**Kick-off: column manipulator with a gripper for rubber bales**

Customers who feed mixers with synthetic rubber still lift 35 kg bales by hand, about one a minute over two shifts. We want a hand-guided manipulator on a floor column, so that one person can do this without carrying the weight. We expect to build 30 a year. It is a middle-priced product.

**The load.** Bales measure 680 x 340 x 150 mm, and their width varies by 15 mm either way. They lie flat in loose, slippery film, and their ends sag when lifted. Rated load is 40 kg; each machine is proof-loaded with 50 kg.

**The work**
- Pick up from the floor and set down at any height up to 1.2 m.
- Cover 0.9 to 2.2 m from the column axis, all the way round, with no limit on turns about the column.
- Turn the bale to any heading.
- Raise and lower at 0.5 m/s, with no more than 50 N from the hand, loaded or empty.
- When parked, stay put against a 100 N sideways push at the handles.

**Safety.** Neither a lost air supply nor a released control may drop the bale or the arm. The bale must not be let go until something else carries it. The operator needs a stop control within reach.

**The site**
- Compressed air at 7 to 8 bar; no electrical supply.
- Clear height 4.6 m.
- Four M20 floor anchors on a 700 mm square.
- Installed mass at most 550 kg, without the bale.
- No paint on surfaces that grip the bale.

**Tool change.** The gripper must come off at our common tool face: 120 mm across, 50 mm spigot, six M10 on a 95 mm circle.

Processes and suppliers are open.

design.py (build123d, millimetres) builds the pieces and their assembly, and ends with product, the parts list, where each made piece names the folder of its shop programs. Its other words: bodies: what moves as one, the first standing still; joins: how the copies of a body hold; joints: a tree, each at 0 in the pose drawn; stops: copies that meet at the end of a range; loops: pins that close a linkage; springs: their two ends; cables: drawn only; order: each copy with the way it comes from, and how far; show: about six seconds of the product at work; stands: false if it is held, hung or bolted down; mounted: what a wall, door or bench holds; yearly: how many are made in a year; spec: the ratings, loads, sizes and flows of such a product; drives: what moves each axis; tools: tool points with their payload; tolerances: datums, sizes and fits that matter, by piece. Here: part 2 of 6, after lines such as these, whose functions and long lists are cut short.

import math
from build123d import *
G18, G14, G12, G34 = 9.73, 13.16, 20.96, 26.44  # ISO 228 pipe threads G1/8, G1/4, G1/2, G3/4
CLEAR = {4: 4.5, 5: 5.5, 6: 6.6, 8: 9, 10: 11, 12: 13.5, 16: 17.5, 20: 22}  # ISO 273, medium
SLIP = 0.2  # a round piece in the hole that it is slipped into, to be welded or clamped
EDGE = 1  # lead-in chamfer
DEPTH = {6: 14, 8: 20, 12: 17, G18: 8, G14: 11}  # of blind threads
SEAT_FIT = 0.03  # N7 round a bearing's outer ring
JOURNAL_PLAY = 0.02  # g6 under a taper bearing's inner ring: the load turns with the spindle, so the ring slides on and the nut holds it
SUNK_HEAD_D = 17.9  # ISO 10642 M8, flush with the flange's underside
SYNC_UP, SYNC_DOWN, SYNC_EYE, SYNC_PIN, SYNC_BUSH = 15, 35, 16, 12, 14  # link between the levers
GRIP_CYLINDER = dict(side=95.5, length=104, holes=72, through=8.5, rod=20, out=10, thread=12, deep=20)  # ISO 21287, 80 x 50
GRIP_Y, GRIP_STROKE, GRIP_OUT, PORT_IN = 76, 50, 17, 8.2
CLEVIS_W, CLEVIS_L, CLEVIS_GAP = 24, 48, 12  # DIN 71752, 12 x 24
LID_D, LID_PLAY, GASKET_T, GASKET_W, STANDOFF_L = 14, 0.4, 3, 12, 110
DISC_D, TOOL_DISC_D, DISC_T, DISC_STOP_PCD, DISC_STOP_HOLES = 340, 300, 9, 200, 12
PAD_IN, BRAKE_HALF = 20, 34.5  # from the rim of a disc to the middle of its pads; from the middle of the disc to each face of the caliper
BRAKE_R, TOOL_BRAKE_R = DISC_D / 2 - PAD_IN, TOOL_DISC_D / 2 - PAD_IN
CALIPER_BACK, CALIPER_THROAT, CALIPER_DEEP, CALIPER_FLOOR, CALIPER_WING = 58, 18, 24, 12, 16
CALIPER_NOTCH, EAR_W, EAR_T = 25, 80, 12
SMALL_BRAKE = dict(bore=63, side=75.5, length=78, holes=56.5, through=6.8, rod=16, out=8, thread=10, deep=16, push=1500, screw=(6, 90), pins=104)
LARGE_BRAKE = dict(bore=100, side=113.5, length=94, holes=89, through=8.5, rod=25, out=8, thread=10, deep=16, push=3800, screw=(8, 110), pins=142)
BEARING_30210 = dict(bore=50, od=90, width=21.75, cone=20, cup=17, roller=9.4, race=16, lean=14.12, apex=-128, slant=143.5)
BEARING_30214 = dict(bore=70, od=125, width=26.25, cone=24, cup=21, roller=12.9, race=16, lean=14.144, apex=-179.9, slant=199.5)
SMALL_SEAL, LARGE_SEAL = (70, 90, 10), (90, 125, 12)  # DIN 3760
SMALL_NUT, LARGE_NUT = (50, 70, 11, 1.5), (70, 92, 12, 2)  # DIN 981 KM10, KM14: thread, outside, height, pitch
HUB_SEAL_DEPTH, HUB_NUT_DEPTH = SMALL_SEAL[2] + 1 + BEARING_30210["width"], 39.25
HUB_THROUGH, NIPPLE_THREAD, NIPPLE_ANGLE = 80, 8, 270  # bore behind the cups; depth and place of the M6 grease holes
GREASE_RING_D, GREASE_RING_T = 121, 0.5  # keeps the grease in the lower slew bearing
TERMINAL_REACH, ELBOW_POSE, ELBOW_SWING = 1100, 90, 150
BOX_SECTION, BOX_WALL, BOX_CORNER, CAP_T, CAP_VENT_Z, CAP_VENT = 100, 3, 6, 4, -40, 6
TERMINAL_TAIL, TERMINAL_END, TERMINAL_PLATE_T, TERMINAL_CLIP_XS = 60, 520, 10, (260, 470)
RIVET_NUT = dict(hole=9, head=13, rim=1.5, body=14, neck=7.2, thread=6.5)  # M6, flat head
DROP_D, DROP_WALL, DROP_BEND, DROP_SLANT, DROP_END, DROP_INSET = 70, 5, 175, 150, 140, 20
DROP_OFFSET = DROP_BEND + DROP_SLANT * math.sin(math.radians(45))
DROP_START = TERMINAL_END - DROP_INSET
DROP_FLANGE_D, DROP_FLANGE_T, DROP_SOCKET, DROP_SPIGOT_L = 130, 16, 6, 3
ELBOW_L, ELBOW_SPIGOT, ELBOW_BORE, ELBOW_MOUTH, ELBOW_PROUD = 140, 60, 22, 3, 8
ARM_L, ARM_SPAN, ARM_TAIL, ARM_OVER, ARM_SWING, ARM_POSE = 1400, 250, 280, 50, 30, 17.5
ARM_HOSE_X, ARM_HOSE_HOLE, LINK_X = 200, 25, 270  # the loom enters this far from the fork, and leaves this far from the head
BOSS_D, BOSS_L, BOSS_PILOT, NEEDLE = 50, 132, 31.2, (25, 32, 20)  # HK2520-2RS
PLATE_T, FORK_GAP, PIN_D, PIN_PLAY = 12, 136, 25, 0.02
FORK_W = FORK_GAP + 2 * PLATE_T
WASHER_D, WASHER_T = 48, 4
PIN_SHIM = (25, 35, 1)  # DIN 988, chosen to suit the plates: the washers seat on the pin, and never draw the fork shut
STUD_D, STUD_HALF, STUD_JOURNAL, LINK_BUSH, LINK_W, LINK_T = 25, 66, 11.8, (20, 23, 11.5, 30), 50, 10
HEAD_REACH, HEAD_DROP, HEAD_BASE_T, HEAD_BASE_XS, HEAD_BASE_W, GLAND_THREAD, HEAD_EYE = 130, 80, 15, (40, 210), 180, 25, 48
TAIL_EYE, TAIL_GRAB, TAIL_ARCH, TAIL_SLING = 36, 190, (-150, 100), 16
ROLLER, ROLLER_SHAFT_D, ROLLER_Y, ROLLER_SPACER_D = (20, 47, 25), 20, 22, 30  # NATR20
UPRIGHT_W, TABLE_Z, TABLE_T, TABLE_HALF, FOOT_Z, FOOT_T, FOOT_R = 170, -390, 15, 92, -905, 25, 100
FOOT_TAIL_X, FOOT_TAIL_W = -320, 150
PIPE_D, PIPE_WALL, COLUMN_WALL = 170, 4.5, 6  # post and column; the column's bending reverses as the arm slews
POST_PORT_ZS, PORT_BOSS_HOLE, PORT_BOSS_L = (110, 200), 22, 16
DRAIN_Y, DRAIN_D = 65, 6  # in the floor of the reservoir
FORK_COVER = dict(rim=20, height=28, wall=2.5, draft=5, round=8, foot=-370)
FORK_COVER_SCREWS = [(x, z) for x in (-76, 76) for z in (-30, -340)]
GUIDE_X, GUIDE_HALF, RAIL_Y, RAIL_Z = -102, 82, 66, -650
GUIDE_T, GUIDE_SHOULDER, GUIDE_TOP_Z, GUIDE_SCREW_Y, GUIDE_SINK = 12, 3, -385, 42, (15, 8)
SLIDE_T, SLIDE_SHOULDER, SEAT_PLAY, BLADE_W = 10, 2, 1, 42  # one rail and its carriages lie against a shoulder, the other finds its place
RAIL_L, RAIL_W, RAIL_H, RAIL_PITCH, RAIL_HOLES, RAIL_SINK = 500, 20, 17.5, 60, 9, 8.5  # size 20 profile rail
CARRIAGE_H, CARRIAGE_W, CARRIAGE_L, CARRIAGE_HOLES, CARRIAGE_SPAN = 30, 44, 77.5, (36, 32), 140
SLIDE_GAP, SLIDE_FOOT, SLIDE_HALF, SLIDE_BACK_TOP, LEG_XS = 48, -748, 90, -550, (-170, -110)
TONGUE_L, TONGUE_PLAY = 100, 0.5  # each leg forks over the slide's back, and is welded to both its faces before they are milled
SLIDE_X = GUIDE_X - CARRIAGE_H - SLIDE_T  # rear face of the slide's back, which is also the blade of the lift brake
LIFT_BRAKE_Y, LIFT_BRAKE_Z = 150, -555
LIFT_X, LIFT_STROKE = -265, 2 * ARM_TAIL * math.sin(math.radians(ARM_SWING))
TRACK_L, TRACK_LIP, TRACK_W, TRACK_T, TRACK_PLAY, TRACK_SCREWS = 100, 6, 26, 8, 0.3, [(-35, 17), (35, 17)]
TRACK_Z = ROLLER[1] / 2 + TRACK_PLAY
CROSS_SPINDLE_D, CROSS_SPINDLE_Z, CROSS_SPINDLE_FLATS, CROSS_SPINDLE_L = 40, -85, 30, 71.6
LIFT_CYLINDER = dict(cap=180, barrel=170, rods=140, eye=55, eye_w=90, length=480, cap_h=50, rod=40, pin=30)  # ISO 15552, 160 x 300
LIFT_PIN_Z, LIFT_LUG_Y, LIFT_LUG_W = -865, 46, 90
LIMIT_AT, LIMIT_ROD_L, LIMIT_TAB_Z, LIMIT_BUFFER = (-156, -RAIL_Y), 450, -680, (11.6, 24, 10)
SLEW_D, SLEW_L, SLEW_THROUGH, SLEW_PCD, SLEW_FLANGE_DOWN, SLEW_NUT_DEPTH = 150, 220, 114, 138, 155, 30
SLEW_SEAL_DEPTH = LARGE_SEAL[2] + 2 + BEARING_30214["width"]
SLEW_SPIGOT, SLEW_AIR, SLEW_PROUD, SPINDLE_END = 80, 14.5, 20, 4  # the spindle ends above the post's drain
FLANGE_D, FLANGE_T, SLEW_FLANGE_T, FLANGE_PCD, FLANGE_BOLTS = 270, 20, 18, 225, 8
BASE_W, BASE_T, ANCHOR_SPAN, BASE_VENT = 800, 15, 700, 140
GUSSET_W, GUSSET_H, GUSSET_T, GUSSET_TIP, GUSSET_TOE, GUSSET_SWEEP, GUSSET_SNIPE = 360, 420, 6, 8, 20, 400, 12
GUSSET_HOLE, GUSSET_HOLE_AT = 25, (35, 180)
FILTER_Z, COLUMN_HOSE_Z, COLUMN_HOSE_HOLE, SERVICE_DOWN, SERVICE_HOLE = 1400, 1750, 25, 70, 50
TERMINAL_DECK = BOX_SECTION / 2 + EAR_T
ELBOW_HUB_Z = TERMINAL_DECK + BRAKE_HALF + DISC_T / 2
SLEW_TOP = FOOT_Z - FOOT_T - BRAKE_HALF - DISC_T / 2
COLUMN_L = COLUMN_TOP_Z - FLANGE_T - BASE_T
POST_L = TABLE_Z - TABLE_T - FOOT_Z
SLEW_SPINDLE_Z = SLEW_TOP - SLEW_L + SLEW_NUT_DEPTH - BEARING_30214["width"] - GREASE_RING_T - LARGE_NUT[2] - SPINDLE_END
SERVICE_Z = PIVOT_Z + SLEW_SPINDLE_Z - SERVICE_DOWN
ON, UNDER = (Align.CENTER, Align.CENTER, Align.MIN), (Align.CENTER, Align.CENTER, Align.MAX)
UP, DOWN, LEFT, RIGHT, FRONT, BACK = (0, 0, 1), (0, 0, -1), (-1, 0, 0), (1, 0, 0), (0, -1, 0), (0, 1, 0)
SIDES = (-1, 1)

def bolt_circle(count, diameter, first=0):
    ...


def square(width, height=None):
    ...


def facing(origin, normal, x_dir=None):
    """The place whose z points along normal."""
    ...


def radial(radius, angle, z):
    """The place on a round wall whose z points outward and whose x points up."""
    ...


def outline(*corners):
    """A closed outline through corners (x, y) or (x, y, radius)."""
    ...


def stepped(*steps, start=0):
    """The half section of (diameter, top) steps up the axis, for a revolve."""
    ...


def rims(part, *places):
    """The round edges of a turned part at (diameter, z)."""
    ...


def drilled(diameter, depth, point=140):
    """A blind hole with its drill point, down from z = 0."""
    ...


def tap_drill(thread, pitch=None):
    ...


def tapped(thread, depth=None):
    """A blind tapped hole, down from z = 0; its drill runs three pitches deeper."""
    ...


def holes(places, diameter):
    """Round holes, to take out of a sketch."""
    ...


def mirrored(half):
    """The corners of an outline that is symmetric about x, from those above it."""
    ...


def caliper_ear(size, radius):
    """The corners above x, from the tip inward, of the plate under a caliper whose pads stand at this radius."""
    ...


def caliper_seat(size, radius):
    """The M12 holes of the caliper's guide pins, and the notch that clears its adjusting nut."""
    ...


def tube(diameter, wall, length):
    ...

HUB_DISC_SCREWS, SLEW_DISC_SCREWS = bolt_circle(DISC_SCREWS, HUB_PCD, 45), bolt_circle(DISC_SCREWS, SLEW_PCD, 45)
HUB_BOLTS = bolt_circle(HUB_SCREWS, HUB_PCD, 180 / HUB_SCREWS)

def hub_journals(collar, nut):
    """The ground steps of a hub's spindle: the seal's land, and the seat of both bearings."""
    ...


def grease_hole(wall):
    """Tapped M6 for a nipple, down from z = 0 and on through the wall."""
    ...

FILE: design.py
def make_drop_flange():
    spigot = BEARING_30210["od"] - 0.1
    with BuildPart() as flange:
        revolve(stepped((spigot, 0), (DROP_FLANGE_D, DROP_FLANGE_T), start=-DROP_SPIGOT_L), Axis.Z)
        with Locations((0, 0, DROP_FLANGE_T)):
            Hole((DROP_D + 2 * SLIP) / 2, DROP_SOCKET)
        chamfer(rims(flange, (spigot, -DROP_SPIGOT_L), (DROP_FLANGE_D, 0), (DROP_FLANGE_D, DROP_FLANGE_T)), EDGE)
        with Locations(*HUB_BOLTS):
            Hole(CLEAR[8] / 2)
    return flange.part


DROP_RUN, DROP_TANGENT = TERMINAL_REACH - DROP_OFFSET - DROP_START, DROP_BEND * math.tan(math.radians(45 / 2))
DROP_CORNERS = [(0, 0), (DROP_RUN + DROP_TANGENT, 0), (DROP_RUN + DROP_OFFSET, DROP_TANGENT - DROP_OFFSET),
                (DROP_RUN + DROP_OFFSET, -DROP_OFFSET - DROP_END)]


def make_drop_tube():
    """Leaves the terminal box along x, and turns down by two bends of 45 degrees."""
    with BuildPart() as drop:
        with BuildLine(Plane.XZ) as path:
            FilletPolyline(*DROP_CORNERS, radius=DROP_BEND)
        with BuildSketch(Plane.YZ):
            Circle(DROP_D / 2)
            Circle(DROP_D / 2 - DROP_WALL, mode=Mode.SUBTRACT)
        sweep(path=path.line)
    return drop.part


def box_tube(start, end):
    with BuildPart() as box:
        with BuildSketch(Plane.YZ.offset(start)):
            RectangleRounded(BOX_SECTION, BOX_SECTION, BOX_CORNER)
            RectangleRounded(BOX_SECTION - 2 * BOX_WALL, BOX_SECTION - 2 * BOX_WALL, BOX_CORNER - BOX_WALL, mode=Mode.SUBTRACT)
        extrude(amount=end - start)
    return box.part


CLIP_REACH = 16  # from a hose to the screw of its P-clip


def make_terminal_box():
    with BuildPart() as box:
        add(box_tube(-TERMINAL_TAIL, TERMINAL_END))
        Hole((ELBOW_SPIGOT + 2 * SLIP) / 2)
        with Locations(*[(x, CLIP_REACH, -BOX_SECTION / 2) for x in TERMINAL_CLIP_XS]):
            Cylinder(RIVET_NUT["hole"] / 2, BOX_WALL, align=ON, mode=Mode.SUBTRACT)
    return box.part


def cap(thickness, place, hole):
    with BuildPart() as plate:
        with BuildSketch():
            RectangleRounded(BOX_SECTION - 2, BOX_SECTION - 2, BOX_CORNER - 1)
            add(holes([place], hole), mode=Mode.SUBTRACT)
        extrude(amount=thickness)
    return plate.part


def make_end_cap():
    """Its hole vents and drains the welded box."""
    return cap(CAP_T, (CAP_VENT_Z, 0), CAP_VENT)


def make_tube_plate():
    return cap(TERMINAL_PLATE_T, (0, 0), DROP_D + 2 * SLIP)


def make_tail_deck():
    """Lies on the terminal box round the spindle, and carries the elbow's anvil and caliper at +x."""
    with BuildPart() as deck:
        with BuildSketch():
            add(outline(*mirrored([*caliper_ear(SMALL_BRAKE, BRAKE_R), (-TERMINAL_TAIL, EAR_W / 2, 6)])))
            Circle((ELBOW_SPIGOT + 2 * SLIP) / 2, mode=Mode.SUBTRACT)
            add(caliper_seat(SMALL_BRAKE, BRAKE_R), mode=Mode.SUBTRACT)
        extrude(amount=EAR_T)
    return deck.part


ELBOW_FOOT_Z = -BOX_SECTION / 2 - ELBOW_PROUD
ELBOW_COLLAR_Z = ELBOW_HUB_Z + HUB_SEAL_DEPTH - BEARING_30210["width"]
ELBOW_NUT_Z = ELBOW_HUB_Z + ELBOW_L - HUB_NUT_DEPTH + BEARING_30210["width"]
ELBOW_TOP_Z = ELBOW_NUT_Z + SMALL_NUT[2] + 2
ELBOW_GROUND = hub_journals(ELBOW_COLLAR_Z, ELBOW_NUT_Z)


def make_elbow_spindle():
    """Hollow, for the hose. z = 0 is the middle of the terminal box."""
    bore = BEARING_30210["bore"]
    with BuildPart() as spindle:
        revolve(stepped((ELBOW_SPIGOT, TERMINAL_DECK), *ELBOW_GROUND, (bore, ELBOW_TOP_Z), start=ELBOW_FOOT_Z), Axis.Z)
        Hole(ELBOW_BORE / 2)
        chamfer(rims(spindle, (ELBOW_SPIGOT, ELBOW_FOOT_Z), (SMALL_SEAL[0], ELBOW_COLLAR_Z), (bore, ELBOW_TOP_Z)), EDGE)
        chamfer(rims(spindle, (ELBOW_BORE, ELBOW_FOOT_Z), (ELBOW_BORE, ELBOW_TOP_Z)), ELBOW_MOUTH)
    return spindle.part


# ================================================================ parallelogram
def make_head_base():
    rear, front = (x - HEAD_REACH for x in HEAD_BASE_XS)
    with BuildPart() as base:
        with BuildSketch():
            with Locations(((rear + front) / 2, 0)):
                RectangleRounded(front - rear, HEAD_BASE_W, 10)
            Circle(GLAND_THREAD / 2, mode=Mode.SUBTRACT)
            add(holes(HUB_BOLTS, CLEAR[8]), mode=Mode.SUBTRACT)
        extrude(amount=HEAD_BASE_T)
    return base.part


HEAD_PIVOTS, FORK_PIVOTS = [(0, ARM_SPAN), (0, 0)], [(0, 0), (0, -ARM_SPAN)]


def make_head_plate():
    rear, front = HEAD_BASE_XS[0], HEAD_BASE_XS[1] - 10
    with BuildPart() as plate:
        with BuildSketch():
            add(outline((rear, -HEAD_DROP), (front, -HEAD_DROP), (front, -HEAD_DROP / 2, 30), (HEAD_EYE - 16, ARM_SPAN + HEAD_EYE, HEAD_EYE - 8),
                        (-HEAD_EYE, ARM_SPAN + HEAD_EYE, HEAD_EYE - 8), (-HEAD_EYE, -HEAD_DROP / 2, HEAD_EYE - 8)))
            add(outline((0, 50, 12), (100, 20, 12), (0, ARM_SPAN - 30, 12)), mode=Mode.SUBTRACT)  # window
            add(holes(HEAD_PIVOTS, PIN_D), mode=Mode.SUBTRACT)
        extrude(amount=PLATE_T)
    return plate.part


def make_upper_arm():
    with BuildPart() as arm:
        add(box_tube(-ARM_OVER, ARM_L + ARM_OVER))
        with Locations(*[facing((x, 0, 0), BACK) for x in (0, ARM_L)]):
            Hole(BOSS_D / 2)
        with Locations(facing((LINK_X, 0, 0), BACK)):
            Hole(STUD_D / 2)
    return arm.part


ARM_HOSE_HOLES = [facing((ARM_HOSE_X, 0, -BOX_SECTION / 2), DOWN), facing((ARM_L - ARM_HOSE_X, 0, BOX_SECTION / 2), UP)]


def make_lower_arm():
    with BuildPart() as arm:
        add(make_upper_arm())
        with Locations(*ARM_HOSE_HOLES):
            Cylinder(ARM_HOSE_HOLE / 2, BOX_WALL, align=UNDER, mode=Mode.SUBTRACT)
    return arm.part


def make_pivot_boss():
    with BuildPart() as boss:
        Cylinder((BOSS_D - SLIP) / 2, BOSS_L)
        Hole((NEEDLE[1] - SEAT_FIT) / 2)
        chamfer(boss.edges().filter_by(GeomType.CIRCLE), EDGE)
    return boss.part


def make_tail_plate():
    """Arches over the slide from the upper arm to the roller shaft."""
    grab, tip, (arch_x, arch_z) = BOX_SECTION / 2 - BOX_CORNER, -ARM_TAIL - TAIL_EYE, TAIL_ARCH
    with BuildPart() as plate:
        with BuildSketch():
            add(outline((TAIL_GRAB, -grab / 2, 10), (TAIL_GRAB, grab / 2, 10), (ARM_OVER, grab), (arch_x, arch_z, 40),
                        (tip, TAIL_EYE - 10, TAIL_EYE - 6), (tip, -TAIL_EYE - 10, TAIL_EYE - 6), (arch_x, 0, 60), (-ARM_OVER, -grab, 30),
                        (ARM_OVER, -grab)))
            Circle((BOSS_D + SLIP) / 2, mode=Mode.SUBTRACT)
            add(holes([(-ARM_TAIL, 0)], ROLLER_SHAFT_D), mode=Mode.SUBTRACT)
            add(holes([(arch_x, arch_z - 2 * TAIL_SLING)], TAIL_SLING), mode=Mode.SUBTRACT)
        extrude(amount=PLATE_T)
    return plate.part


def end_tapped(steps, start):
    """A pin of (diameter, top) steps, tapped M12 at both ends for its washers."""
    (first, _), (last, end) = steps[0], steps[-1]
    with BuildPart() as pin:
        revolve(stepped(*steps, start=start), Axis.Z)
        chamfer(rims(pin, (first, start), (last, end)), EDGE)
        with Locations(facing((0, 0, start), DOWN), (0, 0, end)):
            add(tapped(12), mode=Mode.SUBTRACT)
    return pin.part


PIN_HALF, STUD_END = FORK_W / 2 + PIN_SHIM[2], STUD_HALF + STUD_JOURNAL
ROLLER_SHAFT_HALF = BOX_SECTION / 2 + PLATE_T - SLIP


def make_pivot_pin():
    return end_tapped([(PIN_D - PIN_PLAY, PIN_HALF)], -PIN_HALF)


def make_roller_shaft():
    return end_tapped([(ROLLER_SHAFT_D - PIN_PLAY, ROLLER_SHAFT_HALF)], -ROLLER_SHAFT_HALF)


def make_link_stud():
    journal = LINK_BUSH[0] - 0.04
    return end_tapped([(journal, -STUD_HALF), (STUD_D - SLIP, STUD_HALF), (journal, STUD_END)], -STUD_END)


def make_roller_spacer():
    with BuildPart() as spacer:
        Cylinder(ROLLER_SPACER_D / 2, 2 * ROLLER_Y)
        Hole((ROLLER_SHAFT_D + 0.5) / 2)
        chamfer(spacer.edges().filter_by(GeomType.CIRCLE), EDGE / 2)
    return spacer.part


def make_pin_washer():
    with BuildPart() as washer:
        add(tube(WASHER_D, (WASHER_D - CLEAR[12]) / 2, WASHER_T))
    return washer.part


def make_link():
    with BuildPart() as link:
        with BuildSketch():
            with Locations((0, -ARM_SPAN / 2)):
                SlotCenterToCenter(ARM_SPAN, LINK_W, rotation=90)
            add(holes(FORK_PIVOTS, LINK_BUSH[1]), mode=Mode.SUBTRACT)
        extrude(amount=LINK_T)
    return link.part


# ================================================================ slide
TRACK_HOLES = [(LIFT_X + x, side * (TRACK_Z + y)) for x, y in TRACK_SCREWS for side in SIDES]


def make_slide_plate():
    """An L: the slot for the roller about z = 0, and a leg that runs down in front of the cylinder and forks over the back."""
    rear, front = LEG_XS
    gap, tip = SLIDE_T + SLIDE_SHOULDER + TONGUE_PLAY, SLIDE_BACK_TOP - TONGUE_L
    slot_l, slot_h = TRACK_L + 12, 2 * (TRACK_Z + TRACK_LIP)
    nose, crown, chin = LIFT_X - slot_l / 2 - 26, slot_h / 2 + 38, CROSS_SPINDLE_Z - CROSS_SPINDLE_D + 2
    with BuildPart() as plate:
        with BuildSketch():
            add(outline((rear, SLIDE_FOOT), (SLIDE_X, SLIDE_FOOT), (SLIDE_X, SLIDE_BACK_TOP), (SLIDE_X + gap, SLIDE_BACK_TOP),
                        (SLIDE_X + gap, tip), (front, tip, 12), (front, -30, 40),
                        (rear - 20, crown, 40), (nose, crown, 30), (nose, -60, 40), (LIFT_X - 35, chin, 30), (rear, chin, 25)))
            add(holes([(SLIDE_X + gap / 2, SLIDE_BACK_TOP)], gap), mode=Mode.SUBTRACT)
            with Locations((LIFT_X, 0)):
                RectangleRounded(slot_l, slot_h, 5, mode=Mode.SUBTRACT)
            add(holes([(LIFT_X, CROSS_SPINDLE_Z)], CROSS_SPINDLE_D + SLIP), mode=Mode.SUBTRACT)
            add(holes(TRACK_HOLES, 6), mode=Mode.SUBTRACT)
        extrude(amount=PLATE_T)
    return plate.part


CARRIAGE_PLACES = [(y, RAIL_Z + z) for y, z in square(2 * RAIL_Y, CARRIAGE_SPAN)]
CARRIAGE_SCREWS = [(y + across, z + along) for y, z in CARRIAGE_PLACES for along, across in square(*CARRIAGE_HOLES)]


def shoulder(half, low, high):
    """The strip that is left standing between two milled seats: at -x it is the reference edge."""
    with BuildSketch() as flat:
        with Locations((-half, low)):
            Rectangle(2 * half - SEAT_PLAY, high - low, align=(Align.MIN, Align.MIN))
    return flat.sketch


BLADE_EDGE, BLADE_TOP = LIFT_BRAKE_Y + PAD_IN, LIFT_BRAKE_Z + LIFT_STROKE / 2 + 25
SLIDE_STRIP, SLIDE_CLAMPS = RAIL_Y - CARRIAGE_W / 2, [(0, z) for z in (SLIDE_FOOT + 20, RAIL_Z, SLIDE_BACK_TOP - 20)]


def make_slide_back():
    """Takes the four carriages on two milled seats; its long edge, milled on both sides, is the blade of the lift brake."""
    with BuildPart() as back:
        with BuildSketch():
            add(outline((-SLIDE_HALF, SLIDE_FOOT, 8), (BLADE_EDGE, SLIDE_FOOT, 8), (BLADE_EDGE, BLADE_TOP, 8), (BLADE_EDGE - 50, BLADE_TOP, 8),
                        (SLIDE_HALF / 2 + 10, SLIDE_BACK_TOP, 8), (-SLIDE_HALF, SLIDE_BACK_TOP, 8)))
        extrude(amount=SLIDE_T)
        with BuildSketch(Plane.XY.offset(SLIDE_T)):
            add(shoulder(SLIDE_STRIP, SLIDE_FOOT, SLIDE_BACK_TOP))
        extrude(amount=SLIDE_SHOULDER)
        with Locations((BLADE_EDGE - BLADE_W, SLIDE_FOOT, 0)):
            Box(BLADE_W, BLADE_TOP - SLIDE_FOOT, SLIDE_T - DISC_T, align=Align.MIN, mode=Mode.SUBTRACT)
        with Locations(*CARRIAGE_SCREWS):
            Hole(CLEAR[5] / 2)
        with Locations(*SLIDE_CLAMPS):  # for the milling fixture
            Hole(CLEAR[8] / 2)
    return back.part


def make_limit_tab():
    """Stands in the corner between the slide's back and its leg, where a spanner reaches the nuts."""
    half, leg = SLIDE_X - LIMIT_AT[0], -LIMIT_AT[1] - SLIDE_GAP / 2 - PLATE_T
    with BuildPart() as tab:
        with BuildSketch():
            add(outline((-half, -half, 6), (half, -half), (half, leg), (-half, leg)))
            Circle(CLEAR[12] / 2, mode=Mode.SUBTRACT)
        extrude(amount=PLATE_T)
    return tab.part


def make_track_strip():
    """The roller runs on y = 0; z = 0 lies on the slide plate, and the lip lines its slot."""
    with BuildPart() as strip:
        with BuildSketch(Plane.YZ):
            add(outline((0, -PLATE_T), (TRACK_LIP, -PLATE_T), (TRACK_LIP, 0), (TRACK_W, 0), (TRACK_W, TRACK_T), (0, TRACK_T)))
        extrude(amount=TRACK_L / 2, both=True)
        with Locations(*TRACK_SCREWS):
            Hole(CLEAR[6] / 2)
    return strip.part


CROSS_SPINDLE_FLAT_L, ROD_SCREW_HOLE = 42, 21


def make_cross_spindle():
    """The piston rod seats on one flat, and its screw on the other."""
    half = CROSS_SPINDLE_L / 2
    with BuildPart() as spindle:
        Cylinder(CROSS_SPINDLE_D / 2 - PIN_PLAY, CROSS_SPINDLE_L)
        chamfer(spindle.edges().filter_by(GeomType.CIRCLE), EDGE)
        with Locations(*[facing((side * CROSS_SPINDLE_FLATS / 2, 0, 0), (side, 0, 0), UP) for side in SIDES]):
            Box(CROSS_SPINDLE_FLAT_L, CROSS_SPINDLE_D, CROSS_SPINDLE_D, align=ON, mode=Mode.SUBTRACT)
        with Locations(facing((0, 0, -half), DOWN), (0, 0, half)):
            add(tapped(12), mode=Mode.SUBTRACT)
        with Locations(facing((0, 0, 0), RIGHT)):
            Hole(ROD_SCREW_HOLE / 2)
    return spindle.part


# ================================================================ fork
GUIDE_FOOT_SCREWS = [(GUIDE_X + (GUIDE_T - GUIDE_SHOULDER) / 2, side * GUIDE_SCREW_Y) for side in SIDES]
DRAIN_WELL, DRAIN_PORT, DRAIN_PORT_L = Pos(0, DRAIN_Y, FOOT_T), facing((0, FOOT_R, FOOT_T / 2), BACK), FOOT_R - DRAIN_Y + DRAIN_D


def make_fork_foot():
    """Its top is the floor of the reservoir, which drains through two drilled holes to its edge."""
    half = [*caliper_ear(LARGE_BRAKE, BRAKE_R), (FOOT_R - 5, LARGE_BRAKE["holes"] / 2 + 12, 20), (FOOT_R / 2, FOOT_R, 40), (GUIDE_X, FOOT_R),
            (FOOT_TAIL_X, FOOT_TAIL_W / 2, 12)]
    with BuildPart() as foot:
        with BuildSketch():
            add(outline(*mirrored(half)))
            Circle((SLEW_SPIGOT + 2 * SLIP) / 2, mode=Mode.SUBTRACT)
            add(caliper_seat(LARGE_BRAKE, BRAKE_R), mode=Mode.SUBTRACT)
            add(holes([LIMIT_AT], 12), mode=Mode.SUBTRACT)
            add(holes(GUIDE_FOOT_SCREWS, CLEAR[8]), mode=Mode.SUBTRACT)
        extrude(amount=FOOT_T)
        with Locations(DRAIN_WELL):
            add(drilled(DRAIN_D, FOOT_T / 2, 118), mode=Mode.SUBTRACT)
        with Locations(DRAIN_PORT):
            add(drilled(DRAIN_D, DRAIN_PORT_L, 118), mode=Mode.SUBTRACT)
            add(tapped(G14), mode=Mode.SUBTRACT)
    return foot.part


POST_PORTS = [radial(PIPE_D / 2, angle, POST_PORT_ZS[level]) for angle, level in ((-30, 0), (45, 0), (45, 1))]  # outlet, gauge, safety valve


def make_reservoir_post():
    """Closed by the foot and the table, it is the air reservoir: 10 litres. It is tested at 15 bar, and flooded with epoxy through its ports."""
    with BuildPart() as post:
        add(tube(PIPE_D, PIPE_WALL, POST_L))
        with Locations(*POST_PORTS):
            Cylinder(PORT_BOSS_HOLE / 2, 2 * PIPE_WALL, align=UNDER, mode=Mode.SUBTRACT)
    return post.part


def make_port_boss():
    """Gives a G1/4 fitting its length of thread and a flat seat on the round post."""
    with BuildPart() as boss:
        Cylinder((PORT_BOSS_HOLE - SLIP) / 2, PORT_BOSS_L, align=ON)
        chamfer(rims(boss, (PORT_BOSS_HOLE - SLIP, PORT_BOSS_L)), EDGE / 2)
        Hole(G14 / 2)
    return boss.part


TABLE_REAR = GUIDE_X + GUIDE_T
TABLE_HOLES = [facing((TABLE_REAR, side * GUIDE_SCREW_Y, TABLE_T / 2), LEFT) for side in SIDES]


def make_fork_table():
    with BuildPart() as table:
        with BuildSketch():
            add(outline(*mirrored([(TABLE_HALF, TABLE_HALF, 10), (TABLE_REAR, TABLE_HALF)])))
        extrude(amount=TABLE_T)
        with Locations(*TABLE_HOLES):
            add(tapped(8), mode=Mode.SUBTRACT)
    return table.part


def arch(width, foot):
    """An outline with a round top about the origin."""
    with BuildSketch() as flat:
        Circle(width / 2)
        Rectangle(width, -foot, align=(Align.CENTER, Align.MAX))
    return flat.sketch


def make_upright():
    with BuildPart() as upright:
        with BuildSketch():
            add(arch(UPRIGHT_W, TABLE_Z))
            add(holes(FORK_PIVOTS, PIN_D), mode=Mode.SUBTRACT)
            add(holes(FORK_COVER_SCREWS, 5), mode=Mode.SUBTRACT)
            with Locations((0, -ARM_SPAN / 2)):
                SlotOverall(150, 70, rotation=90, mode=Mode.SUBTRACT)
        extrude(amount=PLATE_T)
    return upright.part


def fork_cover_swell(grow):
    """The raised part of a fork cover: its inside, or with grow its outside."""
    rim, height, wall, draft, radius, foot = FORK_COVER.values()
    with BuildPart() as swell:
        with BuildSketch():
            add(arch(UPRIGHT_W - 2 * (rim + wall - grow), foot + rim + wall - grow))
            fillet(ShapeList(vertices().group_by(Axis.Y)[0]), 2 * radius + grow)
        extrude(amount=height - wall + grow, taper=draft)
        fillet(swell.edges().group_by(Axis.Z)[-1], radius + grow)
    return swell.part


def make_fork_cover():
    with BuildPart() as cover:
        extrude(arch(UPRIGHT_W, FORK_COVER["foot"]), FORK_COVER["wall"])
        add(fork_cover_swell(FORK_COVER["wall"]))
        add(fork_cover_swell(0), mode=Mode.SUBTRACT)
        with Locations(*FORK_COVER_SCREWS):
            Hole(CLEAR[6] / 2)
    return cover.part


RAIL_SCREWS = [(side * RAIL_Y, RAIL_Z + (k - (RAIL_HOLES - 1) / 2) * RAIL_PITCH) for side in SIDES for k in range(RAIL_HOLES)]
GUIDE_STRIP, GUIDE_EAR = RAIL_Y - RAIL_W / 2, LARGE_BRAKE["pins"] / 2 + CALIPER_WING
GUIDE_TOP_SCREWS = [(side * GUIDE_SCREW_Y, TABLE_Z - TABLE_T / 2) for side in SIDES]
GUIDE_CLAMPS = [(y, RAIL_Z + z) for y, z in square(40, RAIL_L - 70)]
GUIDE_FOOT_HOLES = [facing((y, FOOT_Z, x - GUIDE_X), FRONT) for x, y in GUIDE_FOOT_SCREWS]


def make_guide_plate():
    """The seats of both rails and the ear of the lift brake are milled in one plane, z = 0. It is screwed to the fork, and never welded."""
    reach, low, high = LIFT_BRAKE_Y + CALIPER_BACK, LIFT_BRAKE_Z - GUIDE_EAR, LIFT_BRAKE_Z + GUIDE_EAR
    with BuildPart() as plate:
        with BuildSketch():
            add(outline((-GUIDE_HALF, FOOT_Z), (GUIDE_HALF, FOOT_Z), (GUIDE_HALF, low, 15), (reach, low, 8), (reach, high, 8), (GUIDE_HALF, high, 15),
                        (GUIDE_HALF, GUIDE_TOP_Z), (-GUIDE_HALF, GUIDE_TOP_Z)))
            add(holes(RAIL_SCREWS, 5), mode=Mode.SUBTRACT)
            with Locations((0, LIFT_BRAKE_Z)):
                add(caliper_seat(LARGE_BRAKE, LIFT_BRAKE_Y), mode=Mode.SUBTRACT)
        extrude(amount=GUIDE_T)
        extrude(shoulder(GUIDE_STRIP, FOOT_Z, GUIDE_TOP_Z), -GUIDE_SHOULDER)
        with BuildSketch(Plane.XY.offset(GUIDE_T)):
            with Locations((0, RAIL_Z)):
                SlotOverall(RAIL_L - 120, 70, rotation=90)
            add(holes(GUIDE_CLAMPS, CLEAR[8]))  # for the milling fixture
        extrude(amount=-GUIDE_T - GUIDE_SHOULDER, mode=Mode.SUBTRACT)
        with Locations(*[facing((x, y, -GUIDE_SHOULDER), DOWN) for x, y in GUIDE_TOP_SCREWS]):
            CounterBoreHole(CLEAR[8] / 2, GUIDE_SINK[0] / 2, GUIDE_SINK[1])
        with Locations(*GUIDE_FOOT_HOLES):
            add(tapped(8), mode=Mode.SUBTRACT)
    return plate.part


def make_cylinder_lug():
    drop, eye = FOOT_Z - LIFT_PIN_Z, LIFT_CYLINDER["pin"] + 2
    with BuildPart() as plate:
        with BuildSketch():
            add(outline((-LIFT_LUG_W / 2, drop), (LIFT_LUG_W / 2, drop), (eye - 2, eye, eye - 4), (2 - eye, eye, eye - 4)))
            Circle((LIFT_CYLINDER["pin"] + 2 * SLIP) / 2, mode=Mode.SUBTRACT)
        extrude(amount=PLATE_T)
    return plate.part


# ================================================================ slew and column
SLEW_COLLAR = SLEW_TOP - SLEW_SEAL_DEPTH + BEARING_30214["width"] - SLEW_SPINDLE_Z
SLEW_SPINDLE_L, SLEW_THREAD_L, SWIVEL_THREAD = FOOT_Z + SLEW_PROUD - SLEW_SPINDLE_Z, SPINDLE_END + LARGE_NUT[2] + 2, 14
SLEW_GROUND = [(BEARING_30214["bore"] - JOURNAL_PLAY, SLEW_COLLAR), (LARGE_SEAL[0], FOOT_Z - FOOT_T - SLEW_SPINDLE_Z)]
SLEW_NIPPLE, SLEW_WALL = radial(SLEW_D / 2, NIPPLE_ANGLE, SLEW_L - 2 * SLEW_SEAL_DEPTH), (SLEW_D - SLEW_THROUGH) / 2


def make_slew_spindle():
    """The air rises through it from the swivel, M16 x 1.5, into the post."""
    bore = BEARING_30214["bore"]
    with BuildPart() as spindle:
        revolve(stepped((bore, SLEW_THREAD_L), *SLEW_GROUND, (SLEW_SPIGOT, SLEW_SPINDLE_L)), Axis.Z)
        revolve(stepped((16, SWIVEL_THREAD), (SLEW_AIR, SLEW_SPINDLE_L)), Axis.Z, mode=Mode.SUBTRACT)
        chamfer(rims(spindle, (bore, 0), (LARGE_SEAL[0], SLEW_COLLAR), (SLEW_SPIGOT, SLEW_SPINDLE_L)), EDGE)
    return spindle.part


def make_slew_housing():
    seat = BEARING_30214["od"] - SEAT_FIT
    with BuildPart() as housing:
        Cylinder(SLEW_D / 2, SLEW_L, align=ON)
        revolve(stepped((seat, SLEW_NUT_DEPTH), (SLEW_THROUGH, SLEW_L - SLEW_SEAL_DEPTH), (seat, SLEW_L)), Axis.Z, mode=Mode.SUBTRACT)
        chamfer(rims(housing, *[(d, z) for d in (SLEW_D, seat) for z in (0, SLEW_L)]), EDGE)
        with Locations(*[(x, y, SLEW_L) for x, y in SLEW_DISC_SCREWS]):
            add(tapped(6), mode=Mode.SUBTRACT)
        with Locations(SLEW_NIPPLE):
            add(grease_hole(SLEW_WALL), mode=Mode.SUBTRACT)
    return housing.part


FLANGE_HOLES = bolt_circle(FLANGE_BOLTS, FLANGE_PCD, 180 / FLANGE_BOLTS)
FLANGE_BORE = SLEW_D + SLIP


def column_ring(hole, thickness):
    with BuildPart() as flange:
        with BuildSketch():
            Circle(FLANGE_D / 2)
            Circle(FLANGE_BORE / 2, mode=Mode.SUBTRACT)
            add(holes(FLANGE_HOLES, hole), mode=Mode.SUBTRACT)
        extrude(amount=thickness)
    return flange.part


def make_slew_flange():
    return column_ring(CLEAR[16], SLEW_FLANGE_T)


def make_column_flange():
    return column_ring(16, FLANGE_T)


COLUMN_HOSE, COLUMN_SERVICE = radial(PIPE_D / 2, -90, COLUMN_HOSE_Z - BASE_T), radial(PIPE_D / 2, 90, SERVICE_Z - BASE_T)


def make_column():
    with BuildPart() as column:
        add(tube(PIPE_D, COLUMN_WALL, COLUMN_L))
        with Locations(COLUMN_HOSE):
            Cylinder(COLUMN_HOSE_HOLE / 2, 2 * COLUMN_WALL, align=UNDER, mode=Mode.SUBTRACT)
        with Locations(COLUMN_SERVICE):  # the supply hose is pushed into the swivel through this
            Cylinder(SERVICE_HOLE / 2, 3 * COLUMN_WALL, align=UNDER, mode=Mode.SUBTRACT)
    return column.part


def make_gusset():
    """Its hollow edge runs out softly up the column and towards the anchor; the weld goes round both ends."""
    tip, toe = (GUSSET_TIP, GUSSET_H), (GUSSET_W, GUSSET_TOE)
    with BuildPart() as gusset:
        with BuildSketch():
            with BuildLine():
                Polyline(tip, (0, GUSSET_H), (0, GUSSET_SNIPE), (GUSSET_SNIPE, 0), (GUSSET_W, 0), toe)
                RadiusArc(toe, tip, GUSSET_SWEEP)
            make_face()
            add(holes([GUSSET_HOLE_AT], GUSSET_HOLE), mode=Mode.SUBTRACT)  # for a sling
        extrude(amount=GUSSET_T / 2, both=True)
    return gusset.part


ANCHORS = square(ANCHOR_SPAN)


def make_base_plate():
    with BuildPart() as plate:
        with BuildSketch():
            RectangleRounded(BASE_W, BASE_W, 15)
            Circle(BASE_VENT / 2, mode=Mode.SUBTRACT)
            add(holes(ANCHORS, CLEAR[20]), mode=Mode.SUBTRACT)
        extrude(amount=BASE_T)
    return plate.part


# ================================================================ standard parts
CAP_HEAD = {5: (8.5, 5, 4), 6: (10, 6, 5), 8: (13, 8, 6), 10: (16, 10, 8), 20: (30, 20, 17)}  # ISO 4762: across, high, key
BUTTON_HEAD = {4: (7.6, 2.2, 2.5), 5: (9.5, 2.75, 3), 6: (10.5, 3.3, 4)}  # ISO 7380
SHOULDER_HEAD = {12: (18, 9, 6, 10, 16), 16: (24, 10, 8, 12, 18)}  # ISO 7379: across, high, key, thread, its length
FLATS = {4: 7, 6: 10, 8: 13, 10: 16, 12: 18, 16: 24, 20: 30}
BOLT_HEAD, NUT_H = {6: 4, 12: 7.5, 16: 10}, {4: 3.2, 6: 5.2, 12: 10.8, 20: 18}  # ISO 4017, ISO 4032
THIN_NUT_H, LOCK_NUT_H = 5, {8: 9.2, 10: 11.4, 12: 14.4}  # ISO 4035 M10, ISO 7040
WASHER = {5: (5.3, 10, 1), 8: (8.4, 16, 1.6), 12: (13, 24, 2.5), 16: (17, 30, 3), 20: (21, 37, 3)}  # ISO 7089
SHOULDER_NECK = 4


def prism(flats, height, start=0):
    """A hexagon about z."""
    with BuildPart() as bar:
        with BuildSketch(Plane.XY.offset(start)):
            RegularPolygon(flats / 2, 6, major_radius=False)
        extrude(amount=height)
    return bar.part


def ring(bore, outside, height):
    return tube(outside, (outside - bore) / 2, height)


def cap_screw(thread, length):
    across, high, key = CAP_HEAD[thread]
    with BuildPart() as screw:
        revolve(stepped((thread, 0), (across, high), start=-length), Axis.Z)
        chamfer(rims(screw, (across, high), (thread, -length)), thread / 12)
        add(prism(key, high, high / 2), mode=Mode.SUBTRACT)
    return screw.part


def button_screw(thread, length):
    across, high, key = BUTTON_HEAD[thread]
    with BuildPart() as screw:
        revolve(stepped((thread, 0), (across, high), start=-length), Axis.Z)
        fillet(rims(screw, (across, high)), high * 0.7)
        add(prism(key, high, high / 3), mode=Mode.SUBTRACT)
    return screw.part


def countersunk_screw(thread, length):
    """Its head is flush with z = 0."""
    with BuildPart() as screw:
        Cylinder(thread / 2, length, align=UNDER)
        Cone(thread / 2, SUNK_HEAD_D / 2, (SUNK_HEAD_D - thread) / 2, align=UNDER)
        add(prism(5, -3), mode=Mode.SUBTRACT)
    return screw.part


def hex_bolt(thread, length):
    with BuildPart() as bolt:
        add(prism(FLATS[thread], BOLT_HEAD[thread]))
        Cylinder(thread / 2, length, align=UNDER)
        chamfer(rims(bolt, (thread, -length)), 0.6)
    return bolt.part


def shoulder_screw(diameter, length):
    """The shoulder stands on z = 0, with the thread below it."""
    across, high, key, thread, stud = SHOULDER_HEAD[diameter]
    with BuildPart() as screw:
        revolve(stepped((thread, -SHOULDER_NECK), (tap_drill(thread) - 0.6, 0), (diameter - 0.03, length), (across, length + high), start=-stud),
                Axis.Z)
        chamfer(rims(screw, (across, length + high), (thread, -stud)), EDGE)
        add(prism(key, high, length + high / 3), mode=Mode.SUBTRACT)
    return screw.part


def nut(thread, height=None, flats=None):
    with BuildPart() as part:
        add(prism(flats or FLATS[thread], height or NUT_H[thread]))
        Hole(thread / 2)
    return part.part


def lock_nut(thread):
    with BuildPart() as part:
        add(prism(FLATS[thread], LOCK_NUT_H[thread] * 0.7))
        Cylinder(FLATS[thread] / 2 - 0.5, LOCK_NUT_H[thread], align=ON)
        Hole(thread / 2)
    return part.part


def make_rivet_nut():
    """Its head seats on z = 0."""
    hole, head, rim, body, neck, thread = RIVET_NUT.values()
    with BuildPart() as part:
        revolve(stepped((hole, 0), (head, rim), start=-body), Axis.Z)
        revolve(stepped((6, thread - body), (neck, rim), start=-body), Axis.Z, mode=Mode.SUBTRACT)
    return part.part


def stud(thread, length):
    with BuildPart() as rod:
        Cylinder(thread / 2, length, align=UNDER)
    return rod.part


STANDOFF_STUD, STANDOFF_THREAD = 16, 14


def make_standoff():
    with BuildPart() as post:
        add(prism(FLATS[6], STANDOFF_L))
        Cylinder(6 / 2, STANDOFF_STUD, align=UNDER)
        with Locations((0, 0, STANDOFF_L)):
            Hole(6 / 2, STANDOFF_THREAD)
    return post.part


def o_ring(bore, cord):
    with BuildPart() as seal:
        Torus((bore + cord) / 2, cord / 2)
    return seal.part

def flanged_bush(bore, seat, length, flange):
    """The flange stands on z = 0."""
    wall = (seat - bore) / 2
    with BuildPart() as bush:
        revolve(stepped((seat, 0), (flange, wall), start=wall - length), Axis.Z)
        Hole(bore / 2)
    return bush.part


def bearing_cup(size):
    """The outer ring of a taper roller bearing, with its back on z = 0."""
    slope = math.tan(math.radians(size["race"]))
    with BuildPart() as cup:
        Cylinder(size["od"] / 2, size["cup"], align=ON)
        fillet(rims(cup, (size["od"], 0)), 1.5)
        Cone(0.04 - size["apex"] * slope, 0.04 + (size["cup"] - size["apex"]) * slope, size["cup"], align=ON, mode=Mode.SUBTRACT)
    return cup.part


def bearing_cone(size):
    """Its inner ring and rollers, with the back at the bearing's full width."""
    taper = math.radians(size["race"] - size["lean"])
    slope, back, width = math.tan(math.radians(size["lean"]) - taper), size["width"], size["cone"]
    low, high, long = back - 0.87 * width, back - 0.19 * width, 0.68 * width
    small, large = ((z - size["apex"]) * slope + 0.05 for z in (low, high))
    lip, rib = small + 0.12 * size["roller"], large + 0.35 * size["roller"]
    with BuildPart() as cone:
        with BuildSketch(Plane.XZ):
            add(outline((size["bore"] / 2, back - width), (lip, back - width), (lip, low), (small, low), (large, high), (rib, high),
                        (rib, back), (size["bore"] / 2, back, 1.5)))
        revolve(axis=Axis.Z)
        with Locations(*[Rot(0, 0, angle) * Pos(0, 0, size["apex"]) * Rot(0, size["lean"], 0) * Pos(0, 0, size["slant"])
                         for angle in range(0, 360, 18)]):
            Cone((size["slant"] - long / 2) * math.tan(taper), (size["slant"] + long / 2) * math.tan(taper), long)
    return cone.part


def shaft_seal(shaft, bore, width):
    """Its closed side lies on z = 0."""
    section = [(0.93, 0), (1, 0.1), (1, 1), (0.74, 1), (0.74, 0.28), (0.3, 0.28), (0.36, 0.88), (0.23, 0.95), (0, 0.72), (0.22, 0)]
    with BuildPart() as seal:
        with BuildSketch(Plane.XZ):
            Polygon(*[((shaft + out * (bore - shaft)) / 2, up * width) for out, up in section], align=None)
        revolve(axis=Axis.Z)
    return seal.part


def bearing_nut(thread, outside, height, _pitch):
    with BuildPart() as part:
        add(ring(thread, outside, height))
        chamfer(rims(part, (outside, 0)), 4)
        with PolarLocations(outside / 2, 4):
            Box(6, 7, height, align=ON, mode=Mode.SUBTRACT)
    return part.part


def make_grease_ring():
    """Its flat lies under z = 0, between inner ring and nut; its lip runs at the outer ring."""
    lip = BEARING_30214["width"] - BEARING_30214["cup"] - 0.1
    with BuildPart() as cover:
        revolve(stepped((GREASE_RING_D, lip), start=-GREASE_RING_T), Axis.Z)
        Cylinder(GREASE_RING_D / 2 - GREASE_RING_T, lip, align=ON, mode=Mode.SUBTRACT)
        Hole((BEARING_30214["bore"] + SLIP) / 2)
    return cover.part


NIPPLE_STUD, NIPPLE_HEX, NIPPLE_HEAD = 5.5, 3, 7.5


def make_grease_nipple():
    """DIN 71412 A; a ball closes its tip."""
    with BuildPart() as nipple:
        Cylinder(6 / 2, NIPPLE_STUD, align=UNDER)
        chamfer(rims(nipple, (6, -NIPPLE_STUD)), 0.6)
        with Locations(Rot(0, 0, 30)):
            add(prism(7, NIPPLE_HEX))
        with BuildSketch(Plane.XZ):
            with Locations((0, NIPPLE_HEX)):
                Polygon((0, 0), (3, 0), (2.45, 1.4), (2.45, 2.8), (3.25, 3.8), (3.25, 4.9), (1.6, NIPPLE_HEAD), (0, NIPPLE_HEAD), align=None)
        revolve(axis=Axis.Z)
        with Locations((0, 0, NIPPLE_HEX + NIPPLE_HEAD)):
            Cylinder(1, 1, mode=Mode.SUBTRACT)
            with Locations((0, 0, -0.9)):
                Sphere(0.9)
        with Locations((0, 0, NIPPLE_HEX)):
            Cylinder(1.25, NIPPLE_STUD + NIPPLE_HEX, align=UNDER, mode=Mode.SUBTRACT)
    return nipple.part


NEEDLE_D, NEEDLE_COUNT, NEEDLE_WALL = 2.5, 26, 1


def make_needle_cup():
    bore, outside, width = NEEDLE
    with BuildPart() as cup:
        Cylinder(outside / 2, width, align=ON)
        fillet(cup.edges().filter_by(GeomType.CIRCLE), 0.8 * NEEDLE_WALL)
        lip = bore + 0.4 * NEEDLE_D
        revolve(stepped((lip, NEEDLE_WALL), (outside - 2 * NEEDLE_WALL, width - NEEDLE_WALL), (lip, width)), Axis.Z, mode=Mode.SUBTRACT)
    return cup.part


def make_needle_cage():
    bore, _, width = NEEDLE
    middle, room = (bore + NEEDLE_D) / 2, width - 2 * NEEDLE_WALL
    with BuildPart() as cage:
        with Locations((0, 0, width / 2)):
            Cylinder(middle + 0.25 * NEEDLE_D, room - 0.2)
            Cylinder(middle - 0.2 * NEEDLE_D, room, mode=Mode.SUBTRACT)
            with PolarLocations(middle, NEEDLE_COUNT):
                Cylinder(NEEDLE_D / 2 - 0.01, room - 0.4 * NEEDLE_D - 0.6)
    return cage.part


ROLLER_RACE, ROLLER_FLANGE = 30, 37


def make_roller_hub():
    bore, _, width = ROLLER
    with BuildPart() as inner:
        revolve(stepped((ROLLER_FLANGE, 2), (ROLLER_RACE, width - 2), (ROLLER_FLANGE, width)), Axis.Z)
        Hole(bore / 2)
    return inner.part


def make_roller_tyre():
    _, outside, width = ROLLER
    with BuildPart() as tyre:
        with Locations((0, 0, 0.5)):
            Cylinder(outside / 2, width - 1, align=ON)
        chamfer(tyre.edges().filter_by(GeomType.CIRCLE), 0.3)
        revolve(stepped((ROLLER_FLANGE + 0.4, 2.1), (ROLLER_RACE + 0.06, width - 2.1), (ROLLER_FLANGE + 0.4, width)), Axis.Z, mode=Mode.SUBTRACT)
    return tyre.part


def rail_bar(length, play):
    """The section of a profile rail, grown by play, along x."""
    side, waist = RAIL_W / 2 + play, RAIL_W / 2 - 2.7 + play
    half = [(side, 0), (side, 8), (waist, 10), (waist, 12), (side, 14), (side, RAIL_H + play)]
    with BuildPart() as bar:
        with BuildSketch(Plane.YZ):
            Polygon(*half, *[(-y, z) for y, z in half[::-1]], align=None)
        extrude(amount=length / 2, both=True)
    return bar.part


def make_rail():
    with BuildPart() as rail:
        add(rail_bar(RAIL_L, 0))
        with Locations((0, 0, RAIL_H)), GridLocations(RAIL_PITCH, 1, RAIL_HOLES, 1):
            CounterBoreHole(6 / 2, 9.5 / 2, RAIL_SINK)
    return rail.part


CARRIAGE_THREAD, CARRIAGE_BLOCK_L, CARRIAGE_GAP = 6, 50.5, 4.6


def make_carriage():
    with BuildPart() as carriage:
        with Locations((0, 0, CARRIAGE_GAP)):
            Box(CARRIAGE_BLOCK_L, CARRIAGE_W, CARRIAGE_H - CARRIAGE_GAP, align=ON)
            Box(CARRIAGE_L, CARRIAGE_W - 1, CARRIAGE_H - CARRIAGE_GAP - 1, align=ON)
        add(rail_bar(CARRIAGE_L, 0.05), mode=Mode.SUBTRACT)
        with Locations(*[(x, y, CARRIAGE_H) for x, y in square(*CARRIAGE_HOLES)]):
            Hole(5 / 2, CARRIAGE_THREAD)
    return carriage.part


# ================================================================ air cylinders
def cylinder_ports(size):
    """The rear port and the front one."""
    return [facing((size["side"] / 2, 0, z), RIGHT, UP) for z in (size["length"] - PORT_IN, PORT_IN)]


def compact_section(size, side, low, high):
    with BuildPart() as section:
        with BuildSketch(Plane.XY.offset(low)):
            RectangleRounded(side, side, size["side"] / 10)
            add(holes(square(size["holes"]), size["through"]), mode=Mode.SUBTRACT)
        extrude(amount=high - low)
    return section.part


def compact_cap(size):
    """The rear cap of a compact cylinder whose front face is z = 0."""
    return compact_section(size, size["side"], size["length"] - 2 * PORT_IN, size["length"])


def make_grip_cylinder_cap():
    with BuildPart() as rear:
        add(compact_cap(GRIP_CYLINDER))
        with Locations(cylinder_ports(GRIP_CYLINDER)[0]):
            Hole(G18 / 2, DEPTH[G18])
    return rear.part


def compact_barrel(size):
    side, top = size["side"], size["length"] - 2 * PORT_IN
    with BuildPart() as barrel:
        add(compact_section(size, side, 0, 2 * PORT_IN))
        add(compact_section(size, side - 0.6, 2 * PORT_IN, top))
        with Locations((0, 0, 2 * PORT_IN)), PolarLocations(side / 2, 3, 90, 270):  # grooves for sensors
            Box(9, 5.2, top - 2 * PORT_IN, align=ON, mode=Mode.SUBTRACT)
        Hole(size["rod"] / 2 + 0.05)
        with Locations(cylinder_ports(size)[1]):
            Hole(G18 / 2, DEPTH[G18])
    return barrel.part


def brake_cylinder(size):
    """Its spring pushes the rod out, and air at the front port draws it back."""
    with BuildPart() as body:
        add(compact_barrel(size))
        add(compact_cap(size))
    return body.part


def piston_rod(diameter, length, thread, depth):
    """Its tapped end is z = 0, and it runs up from there."""
    with BuildPart() as rod:
        Cylinder(diameter / 2, length, align=ON)
        chamfer(rims(rod, (diameter, 0)), EDGE / 2)
        Cylinder(thread / 2, depth, align=ON, mode=Mode.SUBTRACT)
    return rod.part


def compact_rod(size):
    return piston_rod(size["rod"], size["out"] + size["length"] - 2 * PORT_IN, size["thread"], size["deep"])


CLEVIS_STUD, CLEVIS_NOSE = 16, 14


def make_clevis():
    """Its pin lies along x through the origin."""
    with BuildPart() as clevis:
        with Locations((0, 0, -CLEVIS_NOSE)):
            Box(CLEVIS_W, CLEVIS_W, CLEVIS_NOSE + CLEVIS_L - 18, align=ON)
            Box(CLEVIS_GAP, CLEVIS_W, CLEVIS_NOSE + CLEVIS_W, align=ON, mode=Mode.SUBTRACT)
        chamfer(clevis.edges().filter_by(Axis.X).group_by(Axis.Z)[0], 6)
        revolve(stepped((GRIP_CYLINDER["rod"], CLEVIS_L), (GRIP_CYLINDER["thread"], CLEVIS_L + CLEVIS_STUD), start=CLEVIS_L - 18), Axis.Z)
        with Locations(facing((0, 0, 0), RIGHT)):
            Hole(SYNC_PIN / 2)
    return clevis.part


LIFT_TOP = LIFT_CYLINDER["eye"] + LIFT_CYLINDER["length"]
# air at the rod's end pulls the slide down; the other end breathes through a silencer
LIFT_VENT, LIFT_PORT = LIFT_PORTS = [facing((0, -LIFT_CYLINDER["cap"] / 2, z), FRONT, DOWN)
                                     for z in (LIFT_CYLINDER["eye"] + LIFT_CYLINDER["cap_h"] / 2, LIFT_TOP - LIFT_CYLINDER["cap_h"] / 2)]
LIFT_ROD_L, LIFT_ROD_THREAD, LIFT_PORT_THREAD = 515, 40, 16


def make_lift_cylinder():
    """The pin of its rear eye lies along y through the origin."""
    size = LIFT_CYLINDER
    with BuildPart() as body:
        with BuildSketch(Plane.XZ):
            with Locations(Rot(0, 0, 180)):
                add(arch(2 * size["pin"], -size["eye"]))
            Circle(size["pin"] / 2, mode=Mode.SUBTRACT)
        extrude(amount=size["eye_w"] / 2, both=True)
        with BuildSketch(Plane.XY.offset(size["eye"]), Plane.XY.offset(LIFT_TOP - size["cap_h"])):
            RectangleRounded(size["cap"], size["cap"], 20)
        extrude(amount=size["cap_h"])
        with BuildSketch(Plane.XY.offset(size["eye"])):
            Circle(size["barrel"] / 2)
            add(holes(square(size["rods"]), 16))
        extrude(amount=size["length"])
        with Locations((0, 0, LIFT_TOP)):
            Cylinder(65 / 2, 50, align=ON)
        with Locations((0, 0, size["eye"] + size["cap_h"])):
            Cylinder(size["rod"] / 2 + 0.05, LIFT_TOP, align=ON, mode=Mode.SUBTRACT)
        with Locations(*LIFT_PORTS):
            Hole(G34 / 2, LIFT_PORT_THREAD)
    return body.part


def make_lift_piston_rod():
    return piston_rod(LIFT_CYLINDER["rod"], LIFT_ROD_L, 20, LIFT_ROD_THREAD)


CIRCLIP, CIRCLIP_GROOVE_W = (28.6, 38, 1.5), 1.6  # DIN 471, 30
CIRCLIP_Y = LIFT_LUG_Y + PLATE_T + SLIP


def make_cylinder_pin():
    shank, groove, far = LIFT_CYLINDER["pin"] - 0.04, CIRCLIP[0], CIRCLIP_Y + CIRCLIP_GROOVE_W
    with BuildPart() as pin:
        revolve(stepped((shank, -far), (groove, -CIRCLIP_Y), (shank, CIRCLIP_Y), (groove, far), (shank, far + 4), start=-far - 4), Axis.Z)
        chamfer(rims(pin, (shank, -far - 4), (shank, far + 4)), EDGE)
    return pin.part


def make_circlip():
    bore, outside, thick = CIRCLIP
    with BuildPart() as clip:
        with BuildSketch():
            Circle(outside / 2 - 1.5)
            add(holes([(bore / 2 + 2, side * 4) for side in SIDES], 6))
            Circle(bore / 2, mode=Mode.SUBTRACT)
            Rectangle(outside, 2, align=(Align.MIN, Align.CENTER), mode=Mode.SUBTRACT)
        extrude(amount=thick)
    return clip.part


# ================================================================ air fittings and controls
SMALL_ELBOW = dict(thread=G18, stud=6, flats=13, body=12.8, axis=14, reach=21, hose=6)
GRIP_ELBOW = dict(thread=G18, stud=6, flats=13, body=15, axis=15, reach=23.5, hose=8)
TANK_ELBOW = dict(thread=G14, stud=8, flats=17, body=18.5, axis=18, reach=27, hose=10)
LIFT_ELBOW = dict(thread=G34, stud=12, flats=32, body=32, axis=26, reach=45, hose=19)


def push_in_elbow(size):
    """Screws down into z = 0; its hose leaves along x."""
    with BuildPart() as elbow:
        Cylinder(size["thread"] / 2, size["stud"], align=UNDER)
        add(prism(size["flats"], 5))
        Cylinder(size["body"] / 2 - 1, size["axis"], align=ON)
        with Locations(facing((size["reach"], 0, size["axis"]), RIGHT)):
            Cylinder(size["body"] / 2, size["reach"] + size["body"] / 2, align=UNDER)
            Hole(size["hose"] / 2, size["reach"] - 6)
            Hole(size["hose"] / 2 - 1, size["reach"] + size["hose"] / 2 - 1)
        with Locations((0, 0, size["axis"])):
            Cylinder(size["hose"] / 2 - 1.1, size["axis"] + size["stud"], align=UNDER, mode=Mode.SUBTRACT)
    return elbow.part


PILOT_PORT = 30


def make_piloted_check_valve():
    """Pressure in the opening line, at the port on its top, lets the air out again."""
    with BuildPart() as valve:
        add(push_in_elbow(GRIP_ELBOW))
        add(prism(GRIP_ELBOW["flats"], -10, PILOT_PORT))
    return valve.part


BLOCKING_HEAD = 58


def make_blocking_valve():
    """Shut unless its head has pilot air. The tap in its back lies on the cylinder's side of the seat."""
    with BuildPart() as valve:
        add(push_in_elbow(LIFT_ELBOW))
        with Locations((0, 0, BLOCKING_HEAD)):
            Cylinder(LIFT_ELBOW["body"] / 2 - 2, BLOCKING_HEAD - LIFT_ELBOW["axis"] - LIFT_ELBOW["hose"] / 2, align=UNDER)
    return valve.part


PORT_VALVE_L = 45


def port_valve(thread, stud_l, flats):
    """Screws down into z = 0, and takes the same thread at its top."""
    with BuildPart() as valve:
        Cylinder(thread / 2, stud_l, align=UNDER)
        add(prism(flats, PORT_VALVE_L))
        with Locations((0, 0, PORT_VALVE_L)):
            Hole(thread / 2, stud_l + 4)
    return valve.part


BURST_FLATS, BLEED_H = 36, 12
BLEED_PORT = facing((0, -BURST_FLATS / 2, 14), FRONT)


def make_burst_valve():
    """One of its flats takes the bleed valve."""
    with BuildPart() as valve:
        add(port_valve(G34, LIFT_ELBOW["stud"], BURST_FLATS))
        with Locations(BLEED_PORT):
            Hole(G18 / 2, DEPTH[G18])
    return valve.part


def make_bleed_valve():
    """Shut until a hexagon key turns its screw."""
    with BuildPart() as valve:
        Cylinder(G18 / 2, SMALL_ELBOW["stud"], align=UNDER)
        add(prism(SMALL_ELBOW["flats"], BLEED_H))
        add(prism(4, -5, BLEED_H), mode=Mode.SUBTRACT)
    return valve.part


def make_safety_valve():
    with BuildPart() as valve:
        revolve(stepped((G14, 0), (16, 36), (10, 44), start=-TANK_ELBOW["stud"]), Axis.Z)
        add(prism(TANK_ELBOW["flats"], 8))
    return valve.part


def make_reservoir_gauge():
    with BuildPart() as gauge:
        revolve(stepped((G14, 10), (63, 38), start=-TANK_ELBOW["stud"]), Axis.Z)
        fillet(rims(gauge, (63, 38)), 2)
        add(prism(14, 10))
        with Locations((0, 0, 38)):
            Hole(57 / 2, 2)
    return gauge.part
